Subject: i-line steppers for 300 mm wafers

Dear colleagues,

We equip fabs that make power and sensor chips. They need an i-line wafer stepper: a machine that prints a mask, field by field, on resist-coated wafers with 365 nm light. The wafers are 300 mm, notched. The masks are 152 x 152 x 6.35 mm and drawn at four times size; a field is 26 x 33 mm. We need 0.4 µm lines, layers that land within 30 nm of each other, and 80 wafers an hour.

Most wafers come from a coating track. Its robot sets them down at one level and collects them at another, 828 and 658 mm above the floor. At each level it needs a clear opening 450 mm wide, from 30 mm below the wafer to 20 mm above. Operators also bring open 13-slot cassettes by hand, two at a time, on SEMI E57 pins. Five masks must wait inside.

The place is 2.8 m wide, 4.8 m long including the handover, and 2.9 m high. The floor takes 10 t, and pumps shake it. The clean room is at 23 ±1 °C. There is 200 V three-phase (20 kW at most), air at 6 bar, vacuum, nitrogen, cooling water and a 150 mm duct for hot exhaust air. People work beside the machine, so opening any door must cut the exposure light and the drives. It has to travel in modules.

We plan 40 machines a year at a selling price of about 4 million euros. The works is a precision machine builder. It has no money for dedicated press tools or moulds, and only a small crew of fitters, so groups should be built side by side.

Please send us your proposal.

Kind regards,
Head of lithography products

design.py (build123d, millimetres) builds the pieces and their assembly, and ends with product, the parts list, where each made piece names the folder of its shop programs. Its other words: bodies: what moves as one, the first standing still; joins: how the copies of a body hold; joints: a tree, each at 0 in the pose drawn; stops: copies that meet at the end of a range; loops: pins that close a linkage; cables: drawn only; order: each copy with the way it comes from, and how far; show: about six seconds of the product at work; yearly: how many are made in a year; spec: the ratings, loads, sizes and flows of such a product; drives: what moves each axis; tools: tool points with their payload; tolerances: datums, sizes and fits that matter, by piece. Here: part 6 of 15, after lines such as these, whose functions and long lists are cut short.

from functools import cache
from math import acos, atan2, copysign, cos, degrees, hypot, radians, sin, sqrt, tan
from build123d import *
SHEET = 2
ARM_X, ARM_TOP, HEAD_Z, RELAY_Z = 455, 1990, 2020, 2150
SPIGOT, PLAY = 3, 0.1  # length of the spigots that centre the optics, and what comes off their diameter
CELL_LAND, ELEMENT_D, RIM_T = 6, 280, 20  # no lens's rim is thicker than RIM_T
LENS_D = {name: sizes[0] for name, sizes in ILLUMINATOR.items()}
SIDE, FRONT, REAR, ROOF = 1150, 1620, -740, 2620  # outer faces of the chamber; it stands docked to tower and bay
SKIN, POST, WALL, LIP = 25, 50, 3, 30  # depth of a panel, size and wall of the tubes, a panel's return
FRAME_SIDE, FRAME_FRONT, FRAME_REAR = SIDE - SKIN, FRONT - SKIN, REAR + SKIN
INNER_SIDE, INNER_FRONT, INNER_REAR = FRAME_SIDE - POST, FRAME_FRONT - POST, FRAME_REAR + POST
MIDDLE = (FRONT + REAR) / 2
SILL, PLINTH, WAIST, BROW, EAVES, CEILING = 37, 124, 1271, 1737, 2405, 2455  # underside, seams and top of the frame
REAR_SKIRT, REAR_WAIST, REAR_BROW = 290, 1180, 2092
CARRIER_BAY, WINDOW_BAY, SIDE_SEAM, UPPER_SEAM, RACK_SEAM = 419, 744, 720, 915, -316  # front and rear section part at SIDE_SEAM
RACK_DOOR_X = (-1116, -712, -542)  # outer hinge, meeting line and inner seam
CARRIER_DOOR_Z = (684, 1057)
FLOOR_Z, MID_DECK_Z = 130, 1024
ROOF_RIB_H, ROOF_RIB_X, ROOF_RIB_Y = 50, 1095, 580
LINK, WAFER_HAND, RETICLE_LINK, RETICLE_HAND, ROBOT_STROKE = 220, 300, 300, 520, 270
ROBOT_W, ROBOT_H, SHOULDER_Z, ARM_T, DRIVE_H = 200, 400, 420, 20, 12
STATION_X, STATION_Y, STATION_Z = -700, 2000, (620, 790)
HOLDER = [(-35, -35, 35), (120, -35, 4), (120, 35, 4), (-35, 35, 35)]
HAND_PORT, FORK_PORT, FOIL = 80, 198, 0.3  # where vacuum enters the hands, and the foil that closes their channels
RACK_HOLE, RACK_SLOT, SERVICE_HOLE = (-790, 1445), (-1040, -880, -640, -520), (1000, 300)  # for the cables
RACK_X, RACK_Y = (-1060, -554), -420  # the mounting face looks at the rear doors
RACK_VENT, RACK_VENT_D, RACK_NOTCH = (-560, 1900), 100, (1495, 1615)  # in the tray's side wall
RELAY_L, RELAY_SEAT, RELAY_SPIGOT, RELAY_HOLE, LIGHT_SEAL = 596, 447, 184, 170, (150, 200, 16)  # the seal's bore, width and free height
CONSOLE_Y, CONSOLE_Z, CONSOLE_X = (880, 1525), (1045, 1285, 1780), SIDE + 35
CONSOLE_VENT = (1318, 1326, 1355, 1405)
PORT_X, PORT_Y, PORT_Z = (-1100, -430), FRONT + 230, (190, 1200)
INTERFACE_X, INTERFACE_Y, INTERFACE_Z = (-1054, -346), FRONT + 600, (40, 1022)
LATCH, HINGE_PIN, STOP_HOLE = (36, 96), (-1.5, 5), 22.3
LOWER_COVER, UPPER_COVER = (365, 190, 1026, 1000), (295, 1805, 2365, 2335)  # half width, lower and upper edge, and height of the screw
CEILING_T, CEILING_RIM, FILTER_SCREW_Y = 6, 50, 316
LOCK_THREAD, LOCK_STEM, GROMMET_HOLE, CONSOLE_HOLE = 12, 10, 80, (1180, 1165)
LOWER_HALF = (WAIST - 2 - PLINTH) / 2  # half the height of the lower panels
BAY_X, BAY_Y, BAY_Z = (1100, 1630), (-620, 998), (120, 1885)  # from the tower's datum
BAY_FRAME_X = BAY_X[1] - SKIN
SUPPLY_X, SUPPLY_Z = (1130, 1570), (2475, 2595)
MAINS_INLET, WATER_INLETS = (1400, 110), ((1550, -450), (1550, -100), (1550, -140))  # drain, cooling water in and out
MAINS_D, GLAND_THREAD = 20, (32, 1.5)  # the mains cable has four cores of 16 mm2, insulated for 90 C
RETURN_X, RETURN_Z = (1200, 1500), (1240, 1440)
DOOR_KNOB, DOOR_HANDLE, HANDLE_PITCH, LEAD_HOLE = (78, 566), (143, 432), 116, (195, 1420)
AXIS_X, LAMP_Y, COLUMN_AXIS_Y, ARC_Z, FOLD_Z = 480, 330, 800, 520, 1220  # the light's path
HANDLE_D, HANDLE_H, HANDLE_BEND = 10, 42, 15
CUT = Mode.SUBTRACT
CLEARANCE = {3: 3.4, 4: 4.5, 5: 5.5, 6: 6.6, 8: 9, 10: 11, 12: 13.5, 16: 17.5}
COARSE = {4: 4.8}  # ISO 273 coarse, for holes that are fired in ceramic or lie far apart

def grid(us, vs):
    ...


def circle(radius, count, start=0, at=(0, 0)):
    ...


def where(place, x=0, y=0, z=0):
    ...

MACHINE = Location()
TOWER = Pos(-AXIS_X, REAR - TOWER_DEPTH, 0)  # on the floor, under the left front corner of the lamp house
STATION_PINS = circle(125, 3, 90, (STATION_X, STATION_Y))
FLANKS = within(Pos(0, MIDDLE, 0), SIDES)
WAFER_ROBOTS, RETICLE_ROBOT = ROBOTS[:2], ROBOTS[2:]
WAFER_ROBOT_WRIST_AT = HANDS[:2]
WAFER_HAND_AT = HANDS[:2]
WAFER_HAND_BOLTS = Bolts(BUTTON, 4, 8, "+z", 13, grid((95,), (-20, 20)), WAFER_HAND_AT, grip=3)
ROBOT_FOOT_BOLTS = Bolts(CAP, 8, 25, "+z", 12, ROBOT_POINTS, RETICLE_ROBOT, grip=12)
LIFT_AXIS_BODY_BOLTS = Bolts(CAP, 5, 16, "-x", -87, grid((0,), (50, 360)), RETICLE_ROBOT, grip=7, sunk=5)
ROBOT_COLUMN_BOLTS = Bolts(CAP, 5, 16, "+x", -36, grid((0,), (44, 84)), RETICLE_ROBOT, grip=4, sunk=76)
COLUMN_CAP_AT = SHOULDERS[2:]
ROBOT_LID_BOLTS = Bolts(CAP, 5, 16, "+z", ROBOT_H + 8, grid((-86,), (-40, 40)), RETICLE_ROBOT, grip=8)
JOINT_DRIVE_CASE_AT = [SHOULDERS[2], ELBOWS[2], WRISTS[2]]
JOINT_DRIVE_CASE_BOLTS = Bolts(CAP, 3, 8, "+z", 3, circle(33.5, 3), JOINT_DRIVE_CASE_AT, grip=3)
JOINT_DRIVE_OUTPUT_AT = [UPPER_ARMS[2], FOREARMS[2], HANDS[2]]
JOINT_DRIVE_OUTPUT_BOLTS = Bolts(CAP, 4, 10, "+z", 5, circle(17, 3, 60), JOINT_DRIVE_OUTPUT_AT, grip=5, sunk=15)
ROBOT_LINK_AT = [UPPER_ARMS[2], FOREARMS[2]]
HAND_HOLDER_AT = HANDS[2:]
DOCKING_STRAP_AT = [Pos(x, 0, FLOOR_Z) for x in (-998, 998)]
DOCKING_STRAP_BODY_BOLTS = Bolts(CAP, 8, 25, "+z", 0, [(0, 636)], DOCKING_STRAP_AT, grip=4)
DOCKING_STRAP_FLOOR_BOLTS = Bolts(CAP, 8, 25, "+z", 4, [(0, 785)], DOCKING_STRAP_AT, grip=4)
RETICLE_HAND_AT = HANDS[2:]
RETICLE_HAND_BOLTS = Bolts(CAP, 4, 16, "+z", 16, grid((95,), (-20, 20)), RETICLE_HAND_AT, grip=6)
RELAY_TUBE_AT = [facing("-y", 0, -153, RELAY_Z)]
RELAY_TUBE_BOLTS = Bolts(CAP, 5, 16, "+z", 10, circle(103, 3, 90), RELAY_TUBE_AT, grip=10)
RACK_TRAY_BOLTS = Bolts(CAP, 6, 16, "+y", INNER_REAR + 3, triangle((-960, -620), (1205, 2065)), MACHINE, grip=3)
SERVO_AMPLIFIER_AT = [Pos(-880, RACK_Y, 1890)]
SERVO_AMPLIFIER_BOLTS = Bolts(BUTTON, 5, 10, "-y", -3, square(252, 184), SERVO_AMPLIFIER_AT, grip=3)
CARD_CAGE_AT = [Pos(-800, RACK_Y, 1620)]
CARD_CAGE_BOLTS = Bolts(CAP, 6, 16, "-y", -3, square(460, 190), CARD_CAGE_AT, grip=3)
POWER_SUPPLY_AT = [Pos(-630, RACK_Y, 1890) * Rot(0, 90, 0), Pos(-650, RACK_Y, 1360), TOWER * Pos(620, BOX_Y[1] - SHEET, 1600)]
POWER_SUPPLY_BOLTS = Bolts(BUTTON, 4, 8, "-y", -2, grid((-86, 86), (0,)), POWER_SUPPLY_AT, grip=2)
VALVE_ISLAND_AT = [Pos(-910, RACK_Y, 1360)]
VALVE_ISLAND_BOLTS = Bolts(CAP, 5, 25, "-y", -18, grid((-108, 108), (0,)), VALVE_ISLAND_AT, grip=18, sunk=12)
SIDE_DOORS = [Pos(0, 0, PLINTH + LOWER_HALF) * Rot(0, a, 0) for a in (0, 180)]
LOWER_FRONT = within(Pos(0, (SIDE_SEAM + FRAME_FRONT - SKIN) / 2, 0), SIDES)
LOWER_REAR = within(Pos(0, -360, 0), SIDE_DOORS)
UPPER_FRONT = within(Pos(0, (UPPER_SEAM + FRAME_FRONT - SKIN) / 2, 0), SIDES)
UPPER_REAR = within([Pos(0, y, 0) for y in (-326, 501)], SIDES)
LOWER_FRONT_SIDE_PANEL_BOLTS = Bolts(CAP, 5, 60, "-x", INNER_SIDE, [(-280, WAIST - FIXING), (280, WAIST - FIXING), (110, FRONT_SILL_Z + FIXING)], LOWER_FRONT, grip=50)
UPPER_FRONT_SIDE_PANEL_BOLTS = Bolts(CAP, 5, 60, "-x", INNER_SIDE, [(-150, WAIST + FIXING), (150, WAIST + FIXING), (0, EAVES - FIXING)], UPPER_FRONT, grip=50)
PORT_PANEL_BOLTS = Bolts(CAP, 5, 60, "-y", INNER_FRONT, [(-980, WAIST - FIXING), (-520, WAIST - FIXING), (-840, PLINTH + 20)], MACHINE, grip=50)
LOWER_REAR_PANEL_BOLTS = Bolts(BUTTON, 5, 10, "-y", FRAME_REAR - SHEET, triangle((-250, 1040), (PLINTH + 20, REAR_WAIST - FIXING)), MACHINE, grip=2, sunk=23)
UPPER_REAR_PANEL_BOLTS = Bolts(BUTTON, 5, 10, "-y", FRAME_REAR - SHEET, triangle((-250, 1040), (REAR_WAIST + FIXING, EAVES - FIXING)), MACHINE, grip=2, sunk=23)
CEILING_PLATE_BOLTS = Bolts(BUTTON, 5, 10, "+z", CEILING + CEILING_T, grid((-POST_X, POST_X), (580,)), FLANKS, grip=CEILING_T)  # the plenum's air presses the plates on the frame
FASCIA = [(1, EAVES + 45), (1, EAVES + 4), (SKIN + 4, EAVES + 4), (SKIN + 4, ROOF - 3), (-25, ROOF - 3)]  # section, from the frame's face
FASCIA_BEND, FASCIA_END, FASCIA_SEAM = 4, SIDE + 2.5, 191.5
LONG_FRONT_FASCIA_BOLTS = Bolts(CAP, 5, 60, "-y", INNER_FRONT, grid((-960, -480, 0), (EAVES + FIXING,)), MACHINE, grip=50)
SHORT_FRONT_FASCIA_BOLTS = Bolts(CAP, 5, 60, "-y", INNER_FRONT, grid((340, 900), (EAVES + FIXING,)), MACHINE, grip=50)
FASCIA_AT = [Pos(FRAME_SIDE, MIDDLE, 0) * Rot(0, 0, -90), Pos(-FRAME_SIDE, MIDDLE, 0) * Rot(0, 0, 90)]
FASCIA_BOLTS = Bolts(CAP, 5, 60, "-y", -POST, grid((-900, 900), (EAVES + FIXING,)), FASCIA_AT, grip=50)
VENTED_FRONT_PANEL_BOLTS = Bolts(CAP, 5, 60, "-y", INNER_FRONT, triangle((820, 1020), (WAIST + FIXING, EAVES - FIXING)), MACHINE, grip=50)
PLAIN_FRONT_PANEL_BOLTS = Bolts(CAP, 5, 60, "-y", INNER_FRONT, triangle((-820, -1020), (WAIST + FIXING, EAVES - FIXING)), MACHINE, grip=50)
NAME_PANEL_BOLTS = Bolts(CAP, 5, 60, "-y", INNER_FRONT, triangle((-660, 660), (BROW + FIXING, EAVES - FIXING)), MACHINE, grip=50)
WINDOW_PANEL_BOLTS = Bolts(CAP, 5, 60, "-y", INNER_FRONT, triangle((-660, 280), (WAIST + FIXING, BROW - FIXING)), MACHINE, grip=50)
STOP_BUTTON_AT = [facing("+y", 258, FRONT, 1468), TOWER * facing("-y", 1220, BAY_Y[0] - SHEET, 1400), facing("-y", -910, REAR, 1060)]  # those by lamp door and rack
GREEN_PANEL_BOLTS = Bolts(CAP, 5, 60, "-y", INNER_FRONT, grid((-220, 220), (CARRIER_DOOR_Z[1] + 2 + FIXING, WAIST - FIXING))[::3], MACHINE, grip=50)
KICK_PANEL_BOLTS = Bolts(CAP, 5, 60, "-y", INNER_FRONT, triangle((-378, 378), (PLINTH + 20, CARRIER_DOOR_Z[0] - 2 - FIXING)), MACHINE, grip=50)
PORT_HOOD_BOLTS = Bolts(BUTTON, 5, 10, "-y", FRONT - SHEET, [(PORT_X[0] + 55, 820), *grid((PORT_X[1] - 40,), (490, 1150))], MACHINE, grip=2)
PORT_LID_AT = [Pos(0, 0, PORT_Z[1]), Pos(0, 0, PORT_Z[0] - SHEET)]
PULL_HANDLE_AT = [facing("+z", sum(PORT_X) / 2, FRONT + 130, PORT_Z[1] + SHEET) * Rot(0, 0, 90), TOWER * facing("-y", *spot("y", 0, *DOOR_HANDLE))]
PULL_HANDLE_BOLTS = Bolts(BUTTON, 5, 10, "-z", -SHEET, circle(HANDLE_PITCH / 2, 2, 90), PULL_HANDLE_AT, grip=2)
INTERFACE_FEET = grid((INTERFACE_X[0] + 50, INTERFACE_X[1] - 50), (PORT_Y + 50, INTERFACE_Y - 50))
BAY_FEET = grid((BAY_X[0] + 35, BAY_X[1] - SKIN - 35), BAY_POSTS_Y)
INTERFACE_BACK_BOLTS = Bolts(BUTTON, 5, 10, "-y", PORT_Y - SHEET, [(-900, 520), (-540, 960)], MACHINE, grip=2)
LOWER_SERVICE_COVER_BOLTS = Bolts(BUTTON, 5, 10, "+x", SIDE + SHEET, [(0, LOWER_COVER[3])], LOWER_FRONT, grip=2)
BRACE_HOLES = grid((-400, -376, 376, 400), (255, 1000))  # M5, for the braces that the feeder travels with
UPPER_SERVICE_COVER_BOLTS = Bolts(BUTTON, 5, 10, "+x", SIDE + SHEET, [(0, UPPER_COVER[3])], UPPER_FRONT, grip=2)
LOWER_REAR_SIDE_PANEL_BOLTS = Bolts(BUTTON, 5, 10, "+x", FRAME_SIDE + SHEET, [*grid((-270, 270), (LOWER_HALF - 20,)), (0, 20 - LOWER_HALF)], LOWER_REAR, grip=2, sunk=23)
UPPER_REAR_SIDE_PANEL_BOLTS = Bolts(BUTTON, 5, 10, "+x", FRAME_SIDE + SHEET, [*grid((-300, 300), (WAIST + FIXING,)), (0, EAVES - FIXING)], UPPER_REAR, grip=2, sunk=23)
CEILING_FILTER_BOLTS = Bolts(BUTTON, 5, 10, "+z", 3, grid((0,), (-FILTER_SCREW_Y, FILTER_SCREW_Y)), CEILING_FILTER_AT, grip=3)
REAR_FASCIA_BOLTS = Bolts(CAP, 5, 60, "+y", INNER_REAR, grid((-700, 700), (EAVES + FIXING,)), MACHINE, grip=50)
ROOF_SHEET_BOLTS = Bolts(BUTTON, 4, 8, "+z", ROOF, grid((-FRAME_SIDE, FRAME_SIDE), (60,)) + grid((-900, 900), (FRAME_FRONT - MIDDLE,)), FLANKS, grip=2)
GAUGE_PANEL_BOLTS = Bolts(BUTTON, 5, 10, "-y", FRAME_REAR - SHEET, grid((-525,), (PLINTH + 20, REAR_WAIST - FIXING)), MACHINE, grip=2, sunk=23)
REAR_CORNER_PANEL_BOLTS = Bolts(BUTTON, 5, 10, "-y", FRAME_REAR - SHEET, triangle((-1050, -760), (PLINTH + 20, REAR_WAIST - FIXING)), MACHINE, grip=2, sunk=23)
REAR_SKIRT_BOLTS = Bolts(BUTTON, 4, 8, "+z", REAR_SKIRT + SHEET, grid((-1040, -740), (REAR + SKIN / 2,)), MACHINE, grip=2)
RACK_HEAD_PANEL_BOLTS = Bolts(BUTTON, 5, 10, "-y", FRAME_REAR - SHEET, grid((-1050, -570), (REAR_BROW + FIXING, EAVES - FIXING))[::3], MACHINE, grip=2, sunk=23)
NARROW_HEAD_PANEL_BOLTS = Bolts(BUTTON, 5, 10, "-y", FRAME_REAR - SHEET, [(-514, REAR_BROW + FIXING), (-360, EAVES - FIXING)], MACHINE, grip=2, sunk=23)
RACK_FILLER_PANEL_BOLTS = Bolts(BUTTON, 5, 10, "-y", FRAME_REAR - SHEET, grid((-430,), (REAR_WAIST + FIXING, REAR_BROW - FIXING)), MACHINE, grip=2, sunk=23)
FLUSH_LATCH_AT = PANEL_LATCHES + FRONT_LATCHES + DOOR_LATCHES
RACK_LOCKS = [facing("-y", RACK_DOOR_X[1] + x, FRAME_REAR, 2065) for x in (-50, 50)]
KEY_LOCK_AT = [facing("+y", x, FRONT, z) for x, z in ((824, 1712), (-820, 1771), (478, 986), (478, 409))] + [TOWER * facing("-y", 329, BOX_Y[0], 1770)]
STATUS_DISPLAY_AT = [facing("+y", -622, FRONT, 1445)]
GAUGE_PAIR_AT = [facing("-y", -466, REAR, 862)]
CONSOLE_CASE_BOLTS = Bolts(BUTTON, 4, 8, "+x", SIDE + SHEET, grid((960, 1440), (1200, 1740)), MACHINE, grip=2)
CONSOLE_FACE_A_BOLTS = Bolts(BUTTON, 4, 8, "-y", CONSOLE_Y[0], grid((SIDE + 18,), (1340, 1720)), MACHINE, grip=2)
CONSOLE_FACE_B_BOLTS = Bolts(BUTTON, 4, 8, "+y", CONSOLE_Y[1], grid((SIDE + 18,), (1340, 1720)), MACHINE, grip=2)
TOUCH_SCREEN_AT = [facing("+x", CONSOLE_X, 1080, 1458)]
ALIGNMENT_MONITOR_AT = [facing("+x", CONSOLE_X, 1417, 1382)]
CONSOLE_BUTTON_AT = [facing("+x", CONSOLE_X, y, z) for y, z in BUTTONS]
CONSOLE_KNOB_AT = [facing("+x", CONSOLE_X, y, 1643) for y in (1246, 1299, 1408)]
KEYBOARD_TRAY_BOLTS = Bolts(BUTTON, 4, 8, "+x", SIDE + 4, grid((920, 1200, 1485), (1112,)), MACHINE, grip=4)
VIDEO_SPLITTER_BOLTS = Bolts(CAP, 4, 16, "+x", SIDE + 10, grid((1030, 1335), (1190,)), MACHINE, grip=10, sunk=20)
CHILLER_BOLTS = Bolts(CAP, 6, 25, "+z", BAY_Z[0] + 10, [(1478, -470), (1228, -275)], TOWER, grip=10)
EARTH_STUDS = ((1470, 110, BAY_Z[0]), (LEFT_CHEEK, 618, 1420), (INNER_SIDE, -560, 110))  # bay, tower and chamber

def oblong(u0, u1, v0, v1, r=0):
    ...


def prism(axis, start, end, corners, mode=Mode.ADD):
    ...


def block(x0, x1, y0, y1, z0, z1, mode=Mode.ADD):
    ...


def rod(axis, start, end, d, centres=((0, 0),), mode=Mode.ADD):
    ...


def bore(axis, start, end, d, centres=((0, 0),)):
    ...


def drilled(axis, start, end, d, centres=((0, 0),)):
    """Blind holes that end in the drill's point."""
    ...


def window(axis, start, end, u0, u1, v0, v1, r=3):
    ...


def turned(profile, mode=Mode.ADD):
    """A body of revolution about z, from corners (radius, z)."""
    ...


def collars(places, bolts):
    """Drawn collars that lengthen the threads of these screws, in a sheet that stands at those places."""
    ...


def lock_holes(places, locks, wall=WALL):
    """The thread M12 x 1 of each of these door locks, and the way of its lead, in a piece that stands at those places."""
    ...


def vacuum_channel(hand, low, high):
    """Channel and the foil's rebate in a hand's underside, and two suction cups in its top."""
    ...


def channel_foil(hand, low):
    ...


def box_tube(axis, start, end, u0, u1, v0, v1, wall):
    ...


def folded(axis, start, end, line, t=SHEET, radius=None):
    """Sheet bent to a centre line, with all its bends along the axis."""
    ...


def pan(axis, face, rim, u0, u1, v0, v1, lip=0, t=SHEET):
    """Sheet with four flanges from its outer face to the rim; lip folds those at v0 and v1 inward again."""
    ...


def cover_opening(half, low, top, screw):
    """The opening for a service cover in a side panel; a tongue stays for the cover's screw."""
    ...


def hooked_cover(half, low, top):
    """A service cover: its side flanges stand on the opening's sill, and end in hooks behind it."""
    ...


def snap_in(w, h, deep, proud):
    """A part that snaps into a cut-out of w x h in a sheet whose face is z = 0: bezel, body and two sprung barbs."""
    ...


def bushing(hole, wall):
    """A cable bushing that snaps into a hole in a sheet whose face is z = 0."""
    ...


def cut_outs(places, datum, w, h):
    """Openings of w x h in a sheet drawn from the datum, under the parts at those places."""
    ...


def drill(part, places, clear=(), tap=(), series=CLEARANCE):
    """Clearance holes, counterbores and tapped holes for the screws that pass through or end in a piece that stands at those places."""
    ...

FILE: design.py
@cache
def make_wafer_robot_wrist():
    with BuildPart() as part:
        prism("z", 0, 10, HOLDER)
        rod("z", -16, 0, 48)
        bore("z", 4, 10, 2.5, [(HAND_PORT, 0)])  # mouth of the robot's own vacuum line
        drill(part, WAFER_ROBOT_WRIST_AT, tap=[WAFER_HAND_BOLTS])
    return part.part


@cache
def make_wafer_hand():
    # End effector, 3 thick
    with BuildPart() as part:
        half = [(70, 35, 4), (170, 35, 30), (WAFER_HAND - 70, 85, 40), (WAFER_HAND + 75, 85, 15), (WAFER_HAND + 75, 45, 15), (WAFER_HAND - 50, 45, 40)]
        prism("z", 10, 13, half + [(x, -y, r) for x, y, r in reversed(half)])
        vacuum_channel("wafer", 10, 13)
        drill(part, WAFER_HAND_AT, clear=[WAFER_HAND_BOLTS])
    return part.part


@cache
def make_wafer_hand_foil():
    with BuildPart() as part:
        channel_foil("wafer", 10)
    return part.part


@cache
def make_mid_deck():
    # Channel across the front section, under the reticle robot
    with BuildPart() as part:
        folded("x", 5 - FRAME_SIDE, FRAME_SIDE - 5, [(778, 1200), (778, MID_DECK_Z - 2), (1100, MID_DECK_Z - 2), (1100, 1120)], 4)
        drill(part, MACHINE, tap=[ROBOT_FOOT_BOLTS])
    return part.part


@cache
def make_mounting_foot():
    # Under the reticle robot and under the aligner
    with BuildPart() as part:
        prism("z", 0, 12, oblong(-125, 125, -105, 105, 8))
        drill(part, RETICLE_ROBOT, clear=[ROBOT_FOOT_BOLTS])
    return part.part


@cache
def make_robot_mast():
    with BuildPart() as part:
        block(-92, -80, -60, 60, 12, ROBOT_H)
        drill(part, RETICLE_ROBOT, clear=[LIFT_AXIS_BODY_BOLTS], tap=[ROBOT_LID_BOLTS])
    return part.part


@cache
def make_lift_axis_body():
    with BuildPart() as part:
        block(-80, -50, -30, 30, 14, 394)
        block(-66, -50, -10.05, 10.05, 24, 374, CUT)
        block(-66, -55.95, -20.05, 20.05, 24, 374, CUT)
        drill(part, RETICLE_ROBOT, tap=[LIFT_AXIS_BODY_BOLTS])
    return part.part


@cache
def make_lift_axis_carriage():
    with BuildPart() as part:
        block(-66, -56, -20, 20, 24, 104)
        block(-56, -48, -10, 10, 24, 104)
        block(-48, -40, -28, 28, 24, 104)
        drill(part, RETICLE_ROBOT, tap=[ROBOT_COLUMN_BOLTS])
    return part.part


@cache
def make_robot_column():
    with BuildPart() as part:
        box_tube("z", 24, SHOULDER_Z - 8, -40, 40, -40, 40, 4)
        drill(part, RETICLE_ROBOT, clear=[ROBOT_COLUMN_BOLTS])
    return part.part


@cache
def make_column_cap():
    with BuildPart() as part:
        prism("z", -8, 0, oblong(-40, 40, -40, 40, 4))
        bore("z", -8, 0, 56.5)
        drill(part, COLUMN_CAP_AT, tap=[JOINT_DRIVE_CASE_BOLTS])
    return part.part


@cache
def make_robot_housing():
    with BuildPart() as part:
        box_tube("z", 12, ROBOT_H, -ROBOT_W / 2, ROBOT_W / 2, -ROBOT_W / 2, ROBOT_W / 2, 4)
        bore("x", ROBOT_W / 2 - 5, ROBOT_W / 2, 30, [(70, 40)])  # cable
    return part.part


@cache
def make_robot_lid():
    with BuildPart() as part:
        prism("z", ROBOT_H, ROBOT_H + 8, oblong(-ROBOT_W / 2, ROBOT_W / 2, -ROBOT_W / 2, ROBOT_W / 2, 4))
        prism("z", ROBOT_H - 4, ROBOT_H, oblong(4.6 - ROBOT_W / 2, ROBOT_W / 2 - 4.6, 4.6 - ROBOT_W / 2, ROBOT_W / 2 - 4.6, 4))
        window("z", ROBOT_H - 4, ROBOT_H, -110, -72, -68, 68, 6)
        window("z", ROBOT_H - 4, ROBOT_H + 8, -42, 42, -42, 42, 6)
        drill(part, RETICLE_ROBOT, clear=[ROBOT_LID_BOLTS])
    return part.part


@cache
def make_joint_drive_case():
    with BuildPart() as part:
        turned([(5, -28), (28, -28), (28, 0), (38, 0), (38, 3), (30, 3), (30, 6), (24.05, 6), (24.05, -4), (5, -4)])
        drill(part, JOINT_DRIVE_CASE_AT, clear=[JOINT_DRIVE_CASE_BOLTS])
    return part.part


@cache
def make_joint_drive_output():
    with BuildPart() as part:
        turned([(5, -16), (24, -16), (24, 0), (5, 0)])
        drill(part, JOINT_DRIVE_OUTPUT_AT, tap=[JOINT_DRIVE_OUTPUT_BOLTS])
    return part.part


@cache
def make_robot_link():
    # Cable and vacuum tube come up through one drive and run sunk to the next
    with BuildPart() as part:
        prism("z", 0, ARM_T, oblong(-42, RETICLE_LINK + 42, -42, 42, 42))
        bore("z", 0, ARM_T, 56.5, [(RETICLE_LINK, 0)])
        bore("z", 0, ARM_T, 10)
        window("z", 0, ARM_T - 4, 45, RETICLE_LINK - 45, -32, 32, 8)
        window("z", 0, ARM_T - 4, RETICLE_LINK - 55, RETICLE_LINK, -7, 7, 0)
        window("z", 8, ARM_T, -7, 65, -7, 7, 7)
        drill(part, ROBOT_LINK_AT, clear=[JOINT_DRIVE_OUTPUT_BOLTS], tap=[JOINT_DRIVE_CASE_BOLTS])
    return part.part


@cache
def make_hand_holder():
    with BuildPart() as part:
        prism("z", 0, 10, HOLDER)
        bore("z", 0, 10, 10)
        bore("y", 28, 35, 5, [(HAND_PORT, 5)])
        drilled("y", 35, -2, 4.2, [(HAND_PORT, 5)])
        bore("z", 5, 10, 2.5, [(HAND_PORT, 0)])
        drill(part, HAND_HOLDER_AT, clear=[JOINT_DRIVE_OUTPUT_BOLTS], tap=[RETICLE_HAND_BOLTS])
    return part.part


@cache
def make_docking_strap():
    # Sets the chamber to the body's jacking lugs
    with BuildPart() as part:
        folded("x", -22, 22, [(622, -2), (668, -2), (700, 2), (800, 2)], 4)
        drill(part, DOCKING_STRAP_AT, clear=[DOCKING_STRAP_BODY_BOLTS, DOCKING_STRAP_FLOOR_BOLTS])
    return part.part


@cache
def make_reticle_hand():
    # Its tines lift the mask beside the pattern
    with BuildPart() as part:
        half = [(70, 35, 4), (360, 35, 30), (RETICLE_HAND - 125, 70, 20), (RETICLE_HAND + 78, 70, 3), (RETICLE_HAND + 78, 58, 3), (RETICLE_HAND - 92, 58, 4)]
        prism("z", 10, 16, half + [(x, -y, r) for x, y, r in reversed(half)])
        vacuum_channel("reticle", 10, 16)
        drill(part, RETICLE_HAND_AT, clear=[RETICLE_HAND_BOLTS])
    return part.part


@cache
def make_reticle_hand_foil():
    with BuildPart() as part:
        channel_foil("reticle", 10)
    return part.part


# ---------------------------------------------------------------- Pieces: control rack
@cache
def make_relay_tube():
    # Carries the light from the tower to the head; its lens goes in from the head's end
    with BuildPart() as part:
        spigot, seat, neck = RELAY_SPIGOT / 2 - 2 * PLAY, LENS_D["Second relay lens"] / 2 + PLAY, RELAY_L - 26
        outside = [(89, -SPIGOT), (spigot - 1, -SPIGOT), (spigot, 1 - SPIGOT), (spigot, 0), (111, 0), (111, 10), (95, 10), (95, RELAY_SEAT + 10), (72, neck), (72, RELAY_L)]
        turned(outside + [(68, RELAY_L), (68, neck), (83, RELAY_SEAT + 5), (83, RELAY_SEAT), (seat, RELAY_SEAT), (seat, RELAY_SEAT - RIM_T), (89, RELAY_SEAT - RIM_T - 4)])
        drill(part, RELAY_TUBE_AT, clear=[RELAY_TUBE_BOLTS])
    return part.part


@cache
def make_rack_tray():
    # Its side wall screens the body from the rack's heat, which a hose draws off to the return duct
    with BuildPart() as part:
        back, side, low, top = RACK_Y + 1.5, RACK_X[1] + 9, 1245, 2030
        folded("x", *RACK_X, [(INNER_REAR + 1.5, 1185), (INNER_REAR + 1.5, low), (back, low), (back, top), (INNER_REAR + 1.5, top), (INNER_REAR + 1.5, 2085)], 3)
        folded("z", low + 6, top - 6, [(RACK_X[1] - 10, back), (side, back), (side, INNER_REAR + 2)], 3)
        bore("y", RACK_Y, RACK_Y + 3, 50, [RACK_HOLE])
        bore("x", side - 2, side + 2, RACK_VENT_D, [RACK_VENT])
        window("x", side - 2, side + 2, INNER_REAR - 10, -620, *RACK_NOTCH, 8)
        window("z", 1240, 1250, *RACK_SLOT, 15)
        drill(part, MACHINE, clear=[RACK_TRAY_BOLTS], tap=[SERVO_AMPLIFIER_BOLTS, CARD_CAGE_BOLTS, POWER_SUPPLY_BOLTS, VALVE_ISLAND_BOLTS])
        lock_holes(2 * [MACHINE], RACK_LOCKS, 0)
    return part.part


@cache
def make_servo_amplifier():
    with BuildPart() as part:
        block(-165, 165, -3, 0, -100, 100)
        for x in (-126, -42, 42, 126):
            block(x - 35, x + 35, -180, -3, -84, 84)
            with Locations(*[(x, -187.5, z) for z in (-55, 0, 55)]):
                Box(24, 15, 36)
        drill(part, SERVO_AMPLIFIER_AT, clear=[SERVO_AMPLIFIER_BOLTS])
    return part.part


@cache
def make_card_cage():
    with BuildPart() as part:
        block(-241, 241, -3, 0, -133, 133)
        block(-215, 215, -200, -3, -133, 133)
        with Locations(*[(40 * k - 180, -203, 0) for k in range(10)]):
            Box(38, 6, 250)
        drill(part, CARD_CAGE_AT, clear=[CARD_CAGE_BOLTS])
    return part.part


@cache
def make_power_supply():
    with BuildPart() as part:
        block(-92, 92, -2, 0, -30, 30)
        block(-80, 80, -38, -2, -49, 49)
        drill(part, POWER_SUPPLY_AT, clear=[POWER_SUPPLY_BOLTS])
    return part.part


@cache
def make_valve_island():
    with BuildPart() as part:
        block(-120, 120, -30, 0, -45, 45)
        with Locations(*[(24 * k - 84, -55, 0) for k in range(8)]):
            Box(20, 50, 80)
        drill(part, VALVE_ISLAND_AT, clear=[VALVE_ISLAND_BOLTS])
    return part.part


@cache
def make_service_grommet():
    # Its black bristles close round the cables, and keep light and air in; they are left out
    with BuildPart() as part:
        bushing(GROMMET_HOLE, 6)
    return part.part


# ---------------------------------------------------------------- Pieces: chamber skin, in-line port and doors
@cache
def make_ceiling_plate():
    # Floor of the air plenum. Its rim keeps it flat on the frame, and the filter's screws hold the opening's long sides to the gasket
    with BuildPart() as part:
        pan("z", CEILING, CEILING + CEILING_RIM, 2 - FRAME_SIDE, FRAME_SIDE - 2, 1, FRAME_FRONT - MIDDLE - 2, t=CEILING_T)
        window("z", CEILING, CEILING + CEILING_T, -735, 735, 320, 880, 10)
        drill(part, FLANKS, clear=[CEILING_PLATE_BOLTS], tap=[CEILING_FILTER_BOLTS])
    return part.part


@cache
def make_long_front_fascia():
    with BuildPart() as part:
        folded("x", -FASCIA_END, FASCIA_SEAM - 0.5, [(FRAME_FRONT + out, z) for out, z in FASCIA], radius=FASCIA_BEND)
        collars(MACHINE, LONG_FRONT_FASCIA_BOLTS)
        drill(part, MACHINE, tap=[LONG_FRONT_FASCIA_BOLTS, ROOF_SHEET_BOLTS])
    return part.part


@cache
def make_short_front_fascia():
    with BuildPart() as part:
        folded("x", FASCIA_SEAM + 0.5, FASCIA_END, [(FRAME_FRONT + out, z) for out, z in FASCIA], radius=FASCIA_BEND)
        collars(MACHINE, SHORT_FRONT_FASCIA_BOLTS)
        drill(part, MACHINE, tap=[SHORT_FRONT_FASCIA_BOLTS, ROOF_SHEET_BOLTS])
    return part.part


@cache
def make_fascia():
    # Its web runs on over the open ends of the front and rear fascias, and so shuts the plenum's corners
    with BuildPart() as part:
        end, low, top = FRONT - MIDDLE + 5, EAVES + 3, ROOF - SHEET
        tab = [(SIDE - 49, low + SHEET + FASCIA_BEND), (SIDE + 7, low + SHEET + FASCIA_BEND), (SIDE + 7, low), (end, low), (end, top), (SIDE - 49, top)]
        folded("x", -SIDE - 4, SIDE + 4, FASCIA, radius=FASCIA_BEND)
        for s in (-1, 1):
            block(s * (SIDE - 52), s * (SIDE + 4), -30, 40, ROOF - 5 - FASCIA_BEND, ROOF, CUT)
            prism("y", SKIN + 3, SKIN + 3 + SHEET, [(s * x, z) for x, z in tab])
        collars(FASCIA_AT, FASCIA_BOLTS)
        drill(part, FASCIA_AT, tap=[FASCIA_BOLTS, ROOF_SHEET_BOLTS])
    return part.part


@cache
def make_vented_front_panel():
    with BuildPart() as part:
        pan("y", FRONT, FRAME_FRONT, WINDOW_BAY + 2, SIDE, WAIST + 2, EAVES - 2, LIP)
        for x in (799, 828, 857):
            window("y", FRONT - SHEET, FRONT, x - 8, x + 8, 1956, 2160, 6)
        cut_outs(KEY_LOCK_AT[:1], MACHINE, 16, 16)
        collars(MACHINE, VENTED_FRONT_PANEL_BOLTS)
        drill(part, MACHINE, tap=[VENTED_FRONT_PANEL_BOLTS])
    return part.part


@cache
def make_plain_front_panel():
    with BuildPart() as part:
        pan("y", FRONT, FRAME_FRONT, -SIDE, -WINDOW_BAY - 2, WAIST + 2, EAVES - 2, LIP)
        cut_outs(KEY_LOCK_AT[1:2], MACHINE, 16, 16)
        collars(MACHINE, PLAIN_FRONT_PANEL_BOLTS)
        drill(part, MACHINE, tap=[PLAIN_FRONT_PANEL_BOLTS])
    return part.part


@cache
def make_name_panel():
    with BuildPart() as part:
        pan("y", FRONT, FRAME_FRONT, 2 - WINDOW_BAY, WINDOW_BAY - 2, BROW + 2, EAVES - 2, LIP)
        for k in range(5):
            window("y", FRONT - SHEET, FRONT, 540 + 38 * k, 556 + 38 * k, 1831, 2160, 6)
        collars(MACHINE, NAME_PANEL_BOLTS)
        drill(part, MACHINE, tap=[NAME_PANEL_BOLTS])
    return part.part


@cache
def make_vent_filter():
    with BuildPart() as part:
        block(-95, 95, -5, 0, -175, 175)
    return part.part


@cache
def make_window_panel():
    with BuildPart() as part:
        pan("y", FRONT, FRAME_FRONT, 2 - WINDOW_BAY, 343, WAIST + 2, BROW - 2, LIP)
        window("y", FRONT - SHEET, FRONT, -520, 170, 1400, 1660, 8)
        bore("y", FRONT - SHEET, FRONT, STOP_HOLE, [where(STOP_BUTTON_AT[0])[::2]])
        cut_outs(STATUS_DISPLAY_AT, MACHINE, 92, 48)
        collars(MACHINE, WINDOW_PANEL_BOLTS)
        drill(part, MACHINE, tap=[WINDOW_PANEL_BOLTS])
    return part.part


@cache
def make_band_pane():
    # Smoked against ultraviolet
    with BuildPart() as part:
        prism("y", FRONT - SHEET - 4, FRONT - SHEET, oblong(-535, 185, 1385, 1675, 8))
    return part.part


@cache
def make_stop_button():
    with BuildPart() as part:
        turned([(0, -45), (10, -45), (10, -12), (11, -12), (11, 0), (42, 0), (42, 26), (39, 26), (39, 3), (12, 3), (12, 16), (20, 16), (20, 28, 6), (0, 28)])
    return part.part


@cache
def make_stop_button_nut():
    with BuildPart() as part:
        prism("z", -8, -SHEET, circle(16, 6))
        bore("z", -8, 0, 22)
    return part.part


@cache
def make_green_panel():
    with BuildPart() as part:
        pan("y", FRONT, FRAME_FRONT, 2 - CARRIER_BAY, CARRIER_BAY - 2, CARRIER_DOOR_Z[1] + 4, WAIST - 2, LIP)
        collars(MACHINE, GREEN_PANEL_BOLTS)
        drill(part, MACHINE, tap=[GREEN_PANEL_BOLTS])
    return part.part


@cache
def make_kick_panel():
    with BuildPart() as part:
        pan("y", FRONT, FRAME_FRONT, 2 - CARRIER_BAY, CARRIER_BAY - 2, PLINTH, CARRIER_DOOR_Z[0] - 4, LIP)
        collars(MACHINE, KICK_PANEL_BOLTS)
        drill(part, MACHINE, tap=[KICK_PANEL_BOLTS])
    return part.part


@cache
def make_port_panel():
    with BuildPart() as part:
        pan("y", FRONT, FRAME_FRONT, -SIDE, -CARRIER_BAY - 2, PLINTH, WAIST - 2, LIP)
        window("y", FRONT - SHEET, FRONT, -1000, -480, 540, 940, 10)
        collars(MACHINE, PORT_PANEL_BOLTS)
        drill(part, MACHINE, clear=[PORT_HOOD_BOLTS], tap=[PORT_PANEL_BOLTS])
    return part.part


@cache
def make_port_hood():
    # Tunnel between the chamber and the interface cabinet
    with BuildPart() as part:
        left, right = PORT_X[0] + 1, PORT_X[1] - 1
        folded("z", *PORT_Z, [(left + 70, FRONT + 1), (left, FRONT + 1), (left, PORT_Y - 1), (right, PORT_Y - 1), (right, FRONT + 1), (right - 49, FRONT + 1)])
        window("y", PORT_Y - SHEET, PORT_Y, -960, -480, 540, 940, 10)
        drill(part, MACHINE, clear=[INTERFACE_BACK_BOLTS], tap=[PORT_HOOD_BOLTS])
    return part.part


@cache
def make_port_lid():
    with BuildPart() as part:
        prism("z", 0, SHEET, oblong(*PORT_X, FRONT, PORT_Y, 4))
        drill(part, PORT_LID_AT, clear=[PULL_HANDLE_BOLTS])
    return part.part


@cache
def make_pull_handle():
    with BuildPart() as part:
        half = HANDLE_PITCH / 2
        with BuildLine(Plane.YZ) as path:
            FilletPolyline((-half, 0), (-half, HANDLE_H), (half, HANDLE_H), (half, 0), radius=HANDLE_BEND)
        with BuildSketch() as stock:
            with Locations((0, -half)):
                Circle(HANDLE_D / 2)
        sweep(stock.sketch, path.line)
        drill(part, PULL_HANDLE_AT, tap=[PULL_HANDLE_BOLTS])
    return part.part


@cache
def make_interface_floor():
    with BuildPart() as part:
        prism("z", INTERFACE_Z[0], INTERFACE_Z[0] + 12, oblong(INTERFACE_X[0] + SHEET, INTERFACE_X[1] - SHEET, PORT_Y + SHEET, INTERFACE_Y - SHEET, 4))
        bore("z", INTERFACE_Z[0], INTERFACE_Z[0] + 12, 16, INTERFACE_FEET)
    return part.part


@cache
def make_levelling_foot():
    with BuildPart() as part:
        turned([(0, 0), (30, 0), (30, 4), (8, 10), (8, 150), (0, 150)])
        prism("z", 8, 16, circle(13.8, 6))
    return part.part


@cache
def make_interface_shell():
    # Wafers come from the coater through the upper slot and leave through the lower
    with BuildPart() as part:
        left, right = INTERFACE_X[0] + 1, INTERFACE_X[1] - 1
        folded("z", INTERFACE_Z[0], INTERFACE_Z[1] - SHEET, [(left, PORT_Y + SHEET), (left, INTERFACE_Y - 1), (right, INTERFACE_Y - 1), (right, PORT_Y + SHEET)])
        for z in STATION_Z:
            window("y", INTERFACE_Y - SHEET, INTERFACE_Y, STATION_X - 260, STATION_X + 260, z - 27, z + 63)
    return part.part


@cache
def make_station_shelf():
    with BuildPart() as part:
        left, right = INTERFACE_X[0] + 3.5, INTERFACE_X[1] - 3.5
        folded("y", PORT_Y + 10, INTERFACE_Y - 10, [(left, 100), (left, -1.5), (right, -1.5), (right, 100)], 3)
        folded("x", left + 6, right - 6, [(INTERFACE_Y - 40, -1.5), (INTERFACE_Y - 4, -1.5), (INTERFACE_Y - 4, -35)], 3)
        bore("z", -3, 0, 3, STATION_PINS)
    return part.part


@cache
def make_interface_back():
    with BuildPart() as part:
        prism("y", PORT_Y, PORT_Y + SHEET, oblong(*INTERFACE_X, INTERFACE_Z[0], INTERFACE_Z[1] - SHEET, 1))
        window("y", PORT_Y, PORT_Y + SHEET, -960, -480, 540, 940, 10)
        drill(part, MACHINE, tap=[INTERFACE_BACK_BOLTS])
    return part.part


@cache
def make_interface_top():
    with BuildPart() as part:
        prism("z", INTERFACE_Z[1] - SHEET, INTERFACE_Z[1], oblong(*INTERFACE_X, PORT_Y, INTERFACE_Y, 4))
    return part.part


@cache
def make_lower_front_side_panel():
    with BuildPart() as part:
        pan("x", SIDE, FRAME_SIDE, -423, 423, PLINTH, WAIST - 2, LIP)
        cover_opening(*LOWER_COVER)
        bore("x", SIDE - SHEET, SIDE, 5, BRACE_HOLES)
        drill(part, LOWER_FRONT, tap=[LOWER_FRONT_SIDE_PANEL_BOLTS, LOWER_SERVICE_COVER_BOLTS, CONSOLE_CASE_BOLTS, KEYBOARD_TRAY_BOLTS, VIDEO_SPLITTER_BOLTS])
        bore("x", SIDE - SHEET, SIDE, 16, [where(LOWER_FRONT[0].inverse(), 0, *CONSOLE_HOLE)[1:]])  # the console may hang on either side
    return part.part


@cache
def make_lower_service_cover():
    # With its one screw out, it is lifted off by its two flush grips
    with BuildPart() as part:
        hooked_cover(*LOWER_COVER[:3])
        cut_outs(FLUSH_LATCH_AT[:2], LOWER_FRONT[0], *LATCH)
        drill(part, LOWER_FRONT, clear=[LOWER_SERVICE_COVER_BOLTS])
    return part.part


@cache
def make_lower_rear_side_panel():
    # Unscrewed from outside, through holes in its face
    with BuildPart() as part:
        pan("x", SIDE, FRAME_SIDE, -378, 378, -LOWER_HALF, LOWER_HALF, LIP)
        drill(part, LOWER_REAR, clear=[LOWER_REAR_SIDE_PANEL_BOLTS])
    return part.part

@cache
def make_upper_front_side_panel():
    with BuildPart() as part:
        pan("x", SIDE, FRAME_SIDE, -325.5, 325.5, WAIST + 2, EAVES - 2, LIP)
        cover_opening(*UPPER_COVER)
        drill(part, UPPER_FRONT, tap=[UPPER_FRONT_SIDE_PANEL_BOLTS, UPPER_SERVICE_COVER_BOLTS, CONSOLE_CASE_BOLTS])
    return part.part


@cache
def make_upper_service_cover():
    # With its one screw out, it is lifted off by its two flush grips
    with BuildPart() as part:
        hooked_cover(*UPPER_COVER[:3])
        cut_outs(FLUSH_LATCH_AT[4:6], UPPER_FRONT[0], *LATCH)
        drill(part, UPPER_FRONT, clear=[UPPER_SERVICE_COVER_BOLTS])
    return part.part


@cache
def make_upper_rear_side_panel():
    # Unscrewed from outside, through holes in its face
    with BuildPart() as part:
        pan("x", SIDE, FRAME_SIDE, -412, 412, WAIST + 2, EAVES - 2, LIP)
        drill(part, UPPER_REAR, clear=[UPPER_REAR_SIDE_PANEL_BOLTS])
    return part.part


@cache
def make_ceiling_filter():
    with BuildPart() as part:
        block(-762, 762, -305, 305, 0, 70)
        block(-742, 742, -285, 285, 65, 70, CUT)
        block(-40, 40, -FILTER_SCREW_Y - 12, FILTER_SCREW_Y + 12, 0, 3)
        for s in (-1, 1):  # slots for its screws
            window("z", 0, 3, -CLEARANCE[5] / 2, CLEARANCE[5] / 2, s * FILTER_SCREW_Y - 6, s * FILTER_SCREW_Y + 6, CLEARANCE[5] / 2)
    return part.part


@cache
def make_rear_fascia():
    with BuildPart() as part:
        folded("x", -FASCIA_END, FASCIA_END, [(FRAME_REAR - out, z) for out, z in FASCIA], radius=FASCIA_BEND)
        window("y", REAR - 10, REAR, SUPPLY_X[0] - AXIS_X, SUPPLY_X[1] - AXIS_X, *SUPPLY_Z)
        collars(MACHINE, REAR_FASCIA_BOLTS)
        drill(part, MACHINE, tap=[REAR_FASCIA_BOLTS, ROOF_SHEET_BOLTS])
    return part.part


@cache
def make_roof_sheet():
    # The flanges of the two sheets stand back to back, and carry and shut their seam
    with BuildPart() as part:
        prism("z", ROOF - SHEET, ROOF, oblong(-SIDE - 3, SIDE + 3, 0, FRONT - MIDDLE + 3, 2))
        block(-ROOF_RIB_X - SHEET, ROOF_RIB_X + SHEET, 0, 3 * SHEET, ROOF - SHEET, ROOF, CUT)
        folded("x", -ROOF_RIB_X, ROOF_RIB_X, [(1, ROOF - ROOF_RIB_H), (1, ROOF - 1), (20, ROOF - 1)])
        drill(part, FLANKS, clear=[ROOF_SHEET_BOLTS], series=COARSE)
    return part.part


@cache
def make_gauge_panel():
    # The body stands close behind the lower rear panels, so their screws go in from outside, through holes in the face
    with BuildPart() as part:
        pan("y", REAR, FRAME_REAR, -653, RACK_SEAM - 2, PLINTH, REAR_WAIST - 2, LIP)
        with Locations(*[(x, REAR, 1035 + 10 * k) for x in (-593, -460) for k in range(11)]):
            Box(96, 2 * SHEET + 1, 5, mode=CUT)
        cut_outs(GAUGE_PAIR_AT, MACHINE, 140, 100)
        drill(part, MACHINE, clear=[GAUGE_PANEL_BOLTS])
    return part.part


@cache
def make_rear_corner_panel():
    with BuildPart() as part:
        pan("y", REAR, FRAME_REAR, 3 - FRAME_SIDE, -657, REAR_SKIRT, REAR_WAIST - 2, LIP)
        bore("y", REAR, REAR + SHEET, STOP_HOLE, [where(STOP_BUTTON_AT[2])[::2]])
        drill(part, MACHINE, clear=[REAR_CORNER_PANEL_BOLTS, REAR_SKIRT_BOLTS])
    return part.part


@cache
def make_rear_skirt():
    with BuildPart() as part:
        pan("y", REAR, FRAME_REAR, 3 - FRAME_SIDE, -657, PLINTH, REAR_SKIRT, LIP)
        drill(part, MACHINE, clear=[REAR_CORNER_PANEL_BOLTS], tap=[REAR_SKIRT_BOLTS])
    return part.part


@cache
def make_lower_rear_panel():
    with BuildPart() as part:
        pan("y", REAR, FRAME_REAR, RACK_SEAM + 2, FRAME_SIDE - 3, PLINTH, REAR_WAIST - 2, LIP)
        bore("y", REAR, REAR + SHEET, GROMMET_HOLE, [SERVICE_HOLE])  # behind the service bay
        drill(part, MACHINE, clear=[LOWER_REAR_PANEL_BOLTS])
    return part.part


@cache
def make_upper_rear_panel():
    with BuildPart() as part:
        pan("y", REAR, FRAME_REAR, RACK_SEAM + 2, FRAME_SIDE - 3, REAR_WAIST + 2, EAVES - 2, LIP)
        bore("y", REAR, REAR + SHEET, RELAY_HOLE, [(0, RELAY_Z)])
        window("y", REAR, REAR + SHEET, RETURN_X[0] - AXIS_X, RETURN_X[1] - AXIS_X, *RETURN_Z)
        drill(part, MACHINE, clear=[UPPER_REAR_PANEL_BOLTS])
    return part.part


@cache
def make_light_seal():
    # Shuts the gap between chamber and mirror house, clear of the relay tube
    with BuildPart() as part:
        inside, outside, free = LIGHT_SEAL
        rod("y", REAR - free, REAR, outside, [(0, RELAY_Z)])
        bore("y", REAR - free, REAR, inside, [(0, RELAY_Z)])
    return part.part


@cache
def make_rack_head_panel():
    with BuildPart() as part:
        pan("y", REAR, FRAME_REAR, 3 - FRAME_SIDE, RACK_DOOR_X[2] - 2, REAR_BROW + 2, EAVES - 2, LIP)
        drill(part, MACHINE, clear=[RACK_HEAD_PANEL_BOLTS])
    return part.part


@cache
def make_narrow_head_panel():
    with BuildPart() as part:
        pan("y", REAR, FRAME_REAR, RACK_DOOR_X[2] + 2, RACK_SEAM - 2, REAR_BROW + 2, EAVES - 2, LIP)
        drill(part, MACHINE, clear=[NARROW_HEAD_PANEL_BOLTS])
    return part.part


@cache
def make_rack_filler_panel():
    with BuildPart() as part:
        pan("y", REAR, FRAME_REAR, RACK_DOOR_X[2] + 2, RACK_SEAM - 2, REAR_WAIST + 2, REAR_BROW - 2, LIP)
        drill(part, MACHINE, clear=[RACK_FILLER_PANEL_BOLTS])
    return part.part


@cache
def make_hinge_pin_leaf():
    with BuildPart() as part:
        rod("z", -21, 21, 5, [HINGE_PIN])
        block(-3.5, -0.5, -SKIN, -21, -40, 40)  # its foot is welded to the frame along the whole length
        for s in (-1, 1):
            rod("z", s * 20.05, s * 40, 10, [HINGE_PIN])
            block(-3.5, -0.5, -SKIN, 5, s * 21, s * 40)
    return part.part


@cache
def make_hinge_door_leaf():
    with BuildPart() as part:
        rod("z", -20, 20, 10, [HINGE_PIN])
        block(-3, 0, -20, 3, -19, 19)
        bore("z", -20, 20, 5.1, [HINGE_PIN])
    return part.part


@cache
def make_feeder_door():
    with BuildPart() as part:
        pan("y", FRONT, FRAME_FRONT, CARRIER_BAY + 2, SIDE - 5, PLINTH, WAIST - 2)
        cut_outs(FLUSH_LATCH_AT[8:9], MACHINE, *LATCH)
        cut_outs(KEY_LOCK_AT[2:4], MACHINE, 16, 16)
    return part.part


@cache
def make_carrier_door():
    with BuildPart() as part:
        pan("y", FRONT, FRAME_FRONT, 4 - CARRIER_BAY / 2, CARRIER_BAY / 2 - 4, *CARRIER_DOOR_Z)
    return part.part


@cache
def make_reticle_door():
    with BuildPart() as part:
        pan("y", FRONT, FRAME_FRONT, 347, WINDOW_BAY - 6, WAIST + 2, BROW - 2)
        window("y", FRONT - SHEET, FRONT, 402, 693, 1430, 1640, 8)
        cut_outs(FLUSH_LATCH_AT[9:10], MACHINE, *LATCH)
    return part.part


@cache
def make_reticle_door_pane():
    with BuildPart() as part:
        prism("y", FRONT - SHEET - 4, FRONT - SHEET, oblong(387, 708, 1415, 1655, 8))
    return part.part


@cache
def make_side_door():
    # Gives access to the wafer stage
    with BuildPart() as part:
        pan("x", SIDE, FRAME_SIDE, 22, SIDE_SEAM - 6, -LOWER_HALF, LOWER_HALF)
        cut_outs(FLUSH_LATCH_AT[10:11], SIDE_DOORS[0], *LATCH)
    return part.part


@cache
def make_outer_rack_door():
    with BuildPart() as part:
        pan("y", REAR, FRAME_REAR, RACK_DOOR_X[0], RACK_DOOR_X[1] - 2, REAR_WAIST + 2, REAR_BROW - 2)
        cut_outs(FLUSH_LATCH_AT[12:13], MACHINE, *LATCH)
    return part.part


@cache
def make_inner_rack_door():
    with BuildPart() as part:
        pan("y", REAR, FRAME_REAR, RACK_DOOR_X[1] + 2, RACK_DOOR_X[2] - 6, REAR_WAIST + 2, REAR_BROW - 2)
        cut_outs(FLUSH_LATCH_AT[13:14], MACHINE, *LATCH)
    return part.part


@cache
def make_door_lock():
    # Its magnet holds the shut door's skin, and its sensor lies in the safety chain
    with BuildPart() as part:
        r, face = LOCK_THREAD / 2, SKIN - SHEET - 0.1
        turned([(0, -LOCK_STEM), (r, -LOCK_STEM), (r, 0), (9, 0), (9, face - 1), (8, face), (0, face)])
        prism("z", 0, 6, circle(11, 6))
    return part.part


@cache
def make_flush_latch():
    with BuildPart() as part:
        snap_in(*LATCH, 20, 2)
        window("z", -14, 2, -13, 13, -40, 10)
    return part.part


@cache
def make_key_lock():
    with BuildPart() as part:
        snap_in(16, 16, 18, 2)
        rod("z", 2, 5, 17)
        block(-1, 1, -5, 5, 0, 5, CUT)
    return part.part


@cache
def make_status_display():
    with BuildPart() as part:
        snap_in(92, 48, 60, 4)
    return part.part


@cache
def make_gauge_pair():
    with BuildPart() as part:
        snap_in(140, 100, 22, 3)
        rod("z", 3, 12, 58, grid((-35, 35), (0,)))
        bore("z", 9, 12, 50, grid((-35, 35), (0,)))
    return part.part


# ---------------------------------------------------------------- Pieces: console
@cache
def make_console_case():
    with BuildPart() as part:
        pan("x", SIDE, CONSOLE_X - 5, CONSOLE_Y[0] + SHEET, CONSOLE_Y[1] - SHEET, CONSOLE_Z[0], CONSOLE_Z[2] - SHEET)
        drill(part, MACHINE, clear=[CONSOLE_CASE_BOLTS, KEYBOARD_TRAY_BOLTS, VIDEO_SPLITTER_BOLTS], tap=[CONSOLE_FACE_A_BOLTS, CONSOLE_FACE_B_BOLTS])
        bore("x", SIDE, SIDE + SHEET, 16, [CONSOLE_HOLE])
    return part.part


@cache
def make_console_face():
    with BuildPart() as part:
        low, high, skin = CONSOLE_Y[0] + 1, CONSOLE_Y[1] - 1, CONSOLE_X - 1
        folded("z", CONSOLE_Z[1], CONSOLE_Z[2] - 4, [(SIDE + 6, low), (skin, low), (skin, high), (SIDE + 6, high)])
        folded("y", low + 3, high - 3, [(skin, CONSOLE_Z[1]), (skin, CONSOLE_Z[2] - 1), (SIDE + 6, CONSOLE_Z[2] - 1)])
        cut_outs(TOUCH_SCREEN_AT, MACHINE, 322, 272)
        cut_outs(ALIGNMENT_MONITOR_AT, MACHINE, 144, 104)
        cut_outs(CONSOLE_BUTTON_AT + CONSOLE_KNOB_AT, MACHINE, 16, 16)
        window("x", CONSOLE_X - SHEET, CONSOLE_X, *CONSOLE_VENT)
        drill(part, MACHINE, clear=[CONSOLE_FACE_A_BOLTS, CONSOLE_FACE_B_BOLTS])
    return part.part


@cache
def make_touch_screen():
    with BuildPart() as part:
        snap_in(322, 272, 28, 3)
        window("z", 2, 3, -152, 152, -127, 127)
    return part.part


@cache
def make_alignment_monitor():
    with BuildPart() as part:
        snap_in(144, 104, 28, 3)
        window("z", 2, 3, -68, 68, -48, 48)
    return part.part


@cache
def make_console_button():
    with BuildPart() as part:
        snap_in(16, 16, 24, 3)
        block(-8, 8, -8, 8, 3, 7)
    return part.part


@cache
def make_console_knob():
    with BuildPart() as part:
        snap_in(16, 16, 24, 2)
        turned([(0, 2), (17, 2), (15, 18, 3), (0, 18)])
    return part.part


@cache
def make_keyboard_tray():
    with BuildPart() as part:
        folded("y", 890, 1515, [(SIDE + 3, 1125), (SIDE + 3, 1075), (SIDE + 125, 1075), (SIDE + 125, 1045)])
        drill(part, MACHINE, clear=[KEYBOARD_TRAY_BOLTS])
    return part.part


@cache
def make_keyboard():
    with BuildPart() as part:
        prism("z", 1076, 1088, oblong(SIDE + 14, SIDE + 119, 950, 1330, 5))
        with Locations(*[(SIDE + 35 + 20 * row, 1140, 1090) for row in range(4)]):
            Box(16, 350, 4)
    return part.part


@cache
def make_video_splitter():
    with BuildPart() as part:
        block(SIDE + SHEET, SIDE + 30, 1010, 1355, 1140, 1240)
        drill(part, MACHINE, clear=[VIDEO_SPLITTER_BOLTS])
    return part.part


# ---------------------------------------------------------------- Pieces: service bay
@cache
def make_bay_floor():
    with BuildPart() as part:
        prism("z", BAY_Z[0] - 12, BAY_Z[0], oblong(BAY_X[0], BAY_FRAME_X, *BAY_Y, 3))
        bore("z", BAY_Z[0] - 12, BAY_Z[0], 16, BAY_FEET)
        for d, centres in ((GLAND_THREAD[0], [MAINS_INLET]), (20, WATER_INLETS), (6, [EARTH_STUDS[0][:2]])):  # M32 x 1.5, M20 x 1.5 and M6
            bore("z", BAY_Z[0] - 12, BAY_Z[0], d, centres)
        drill(part, TOWER, tap=[CHILLER_BOLTS])
    return part.part
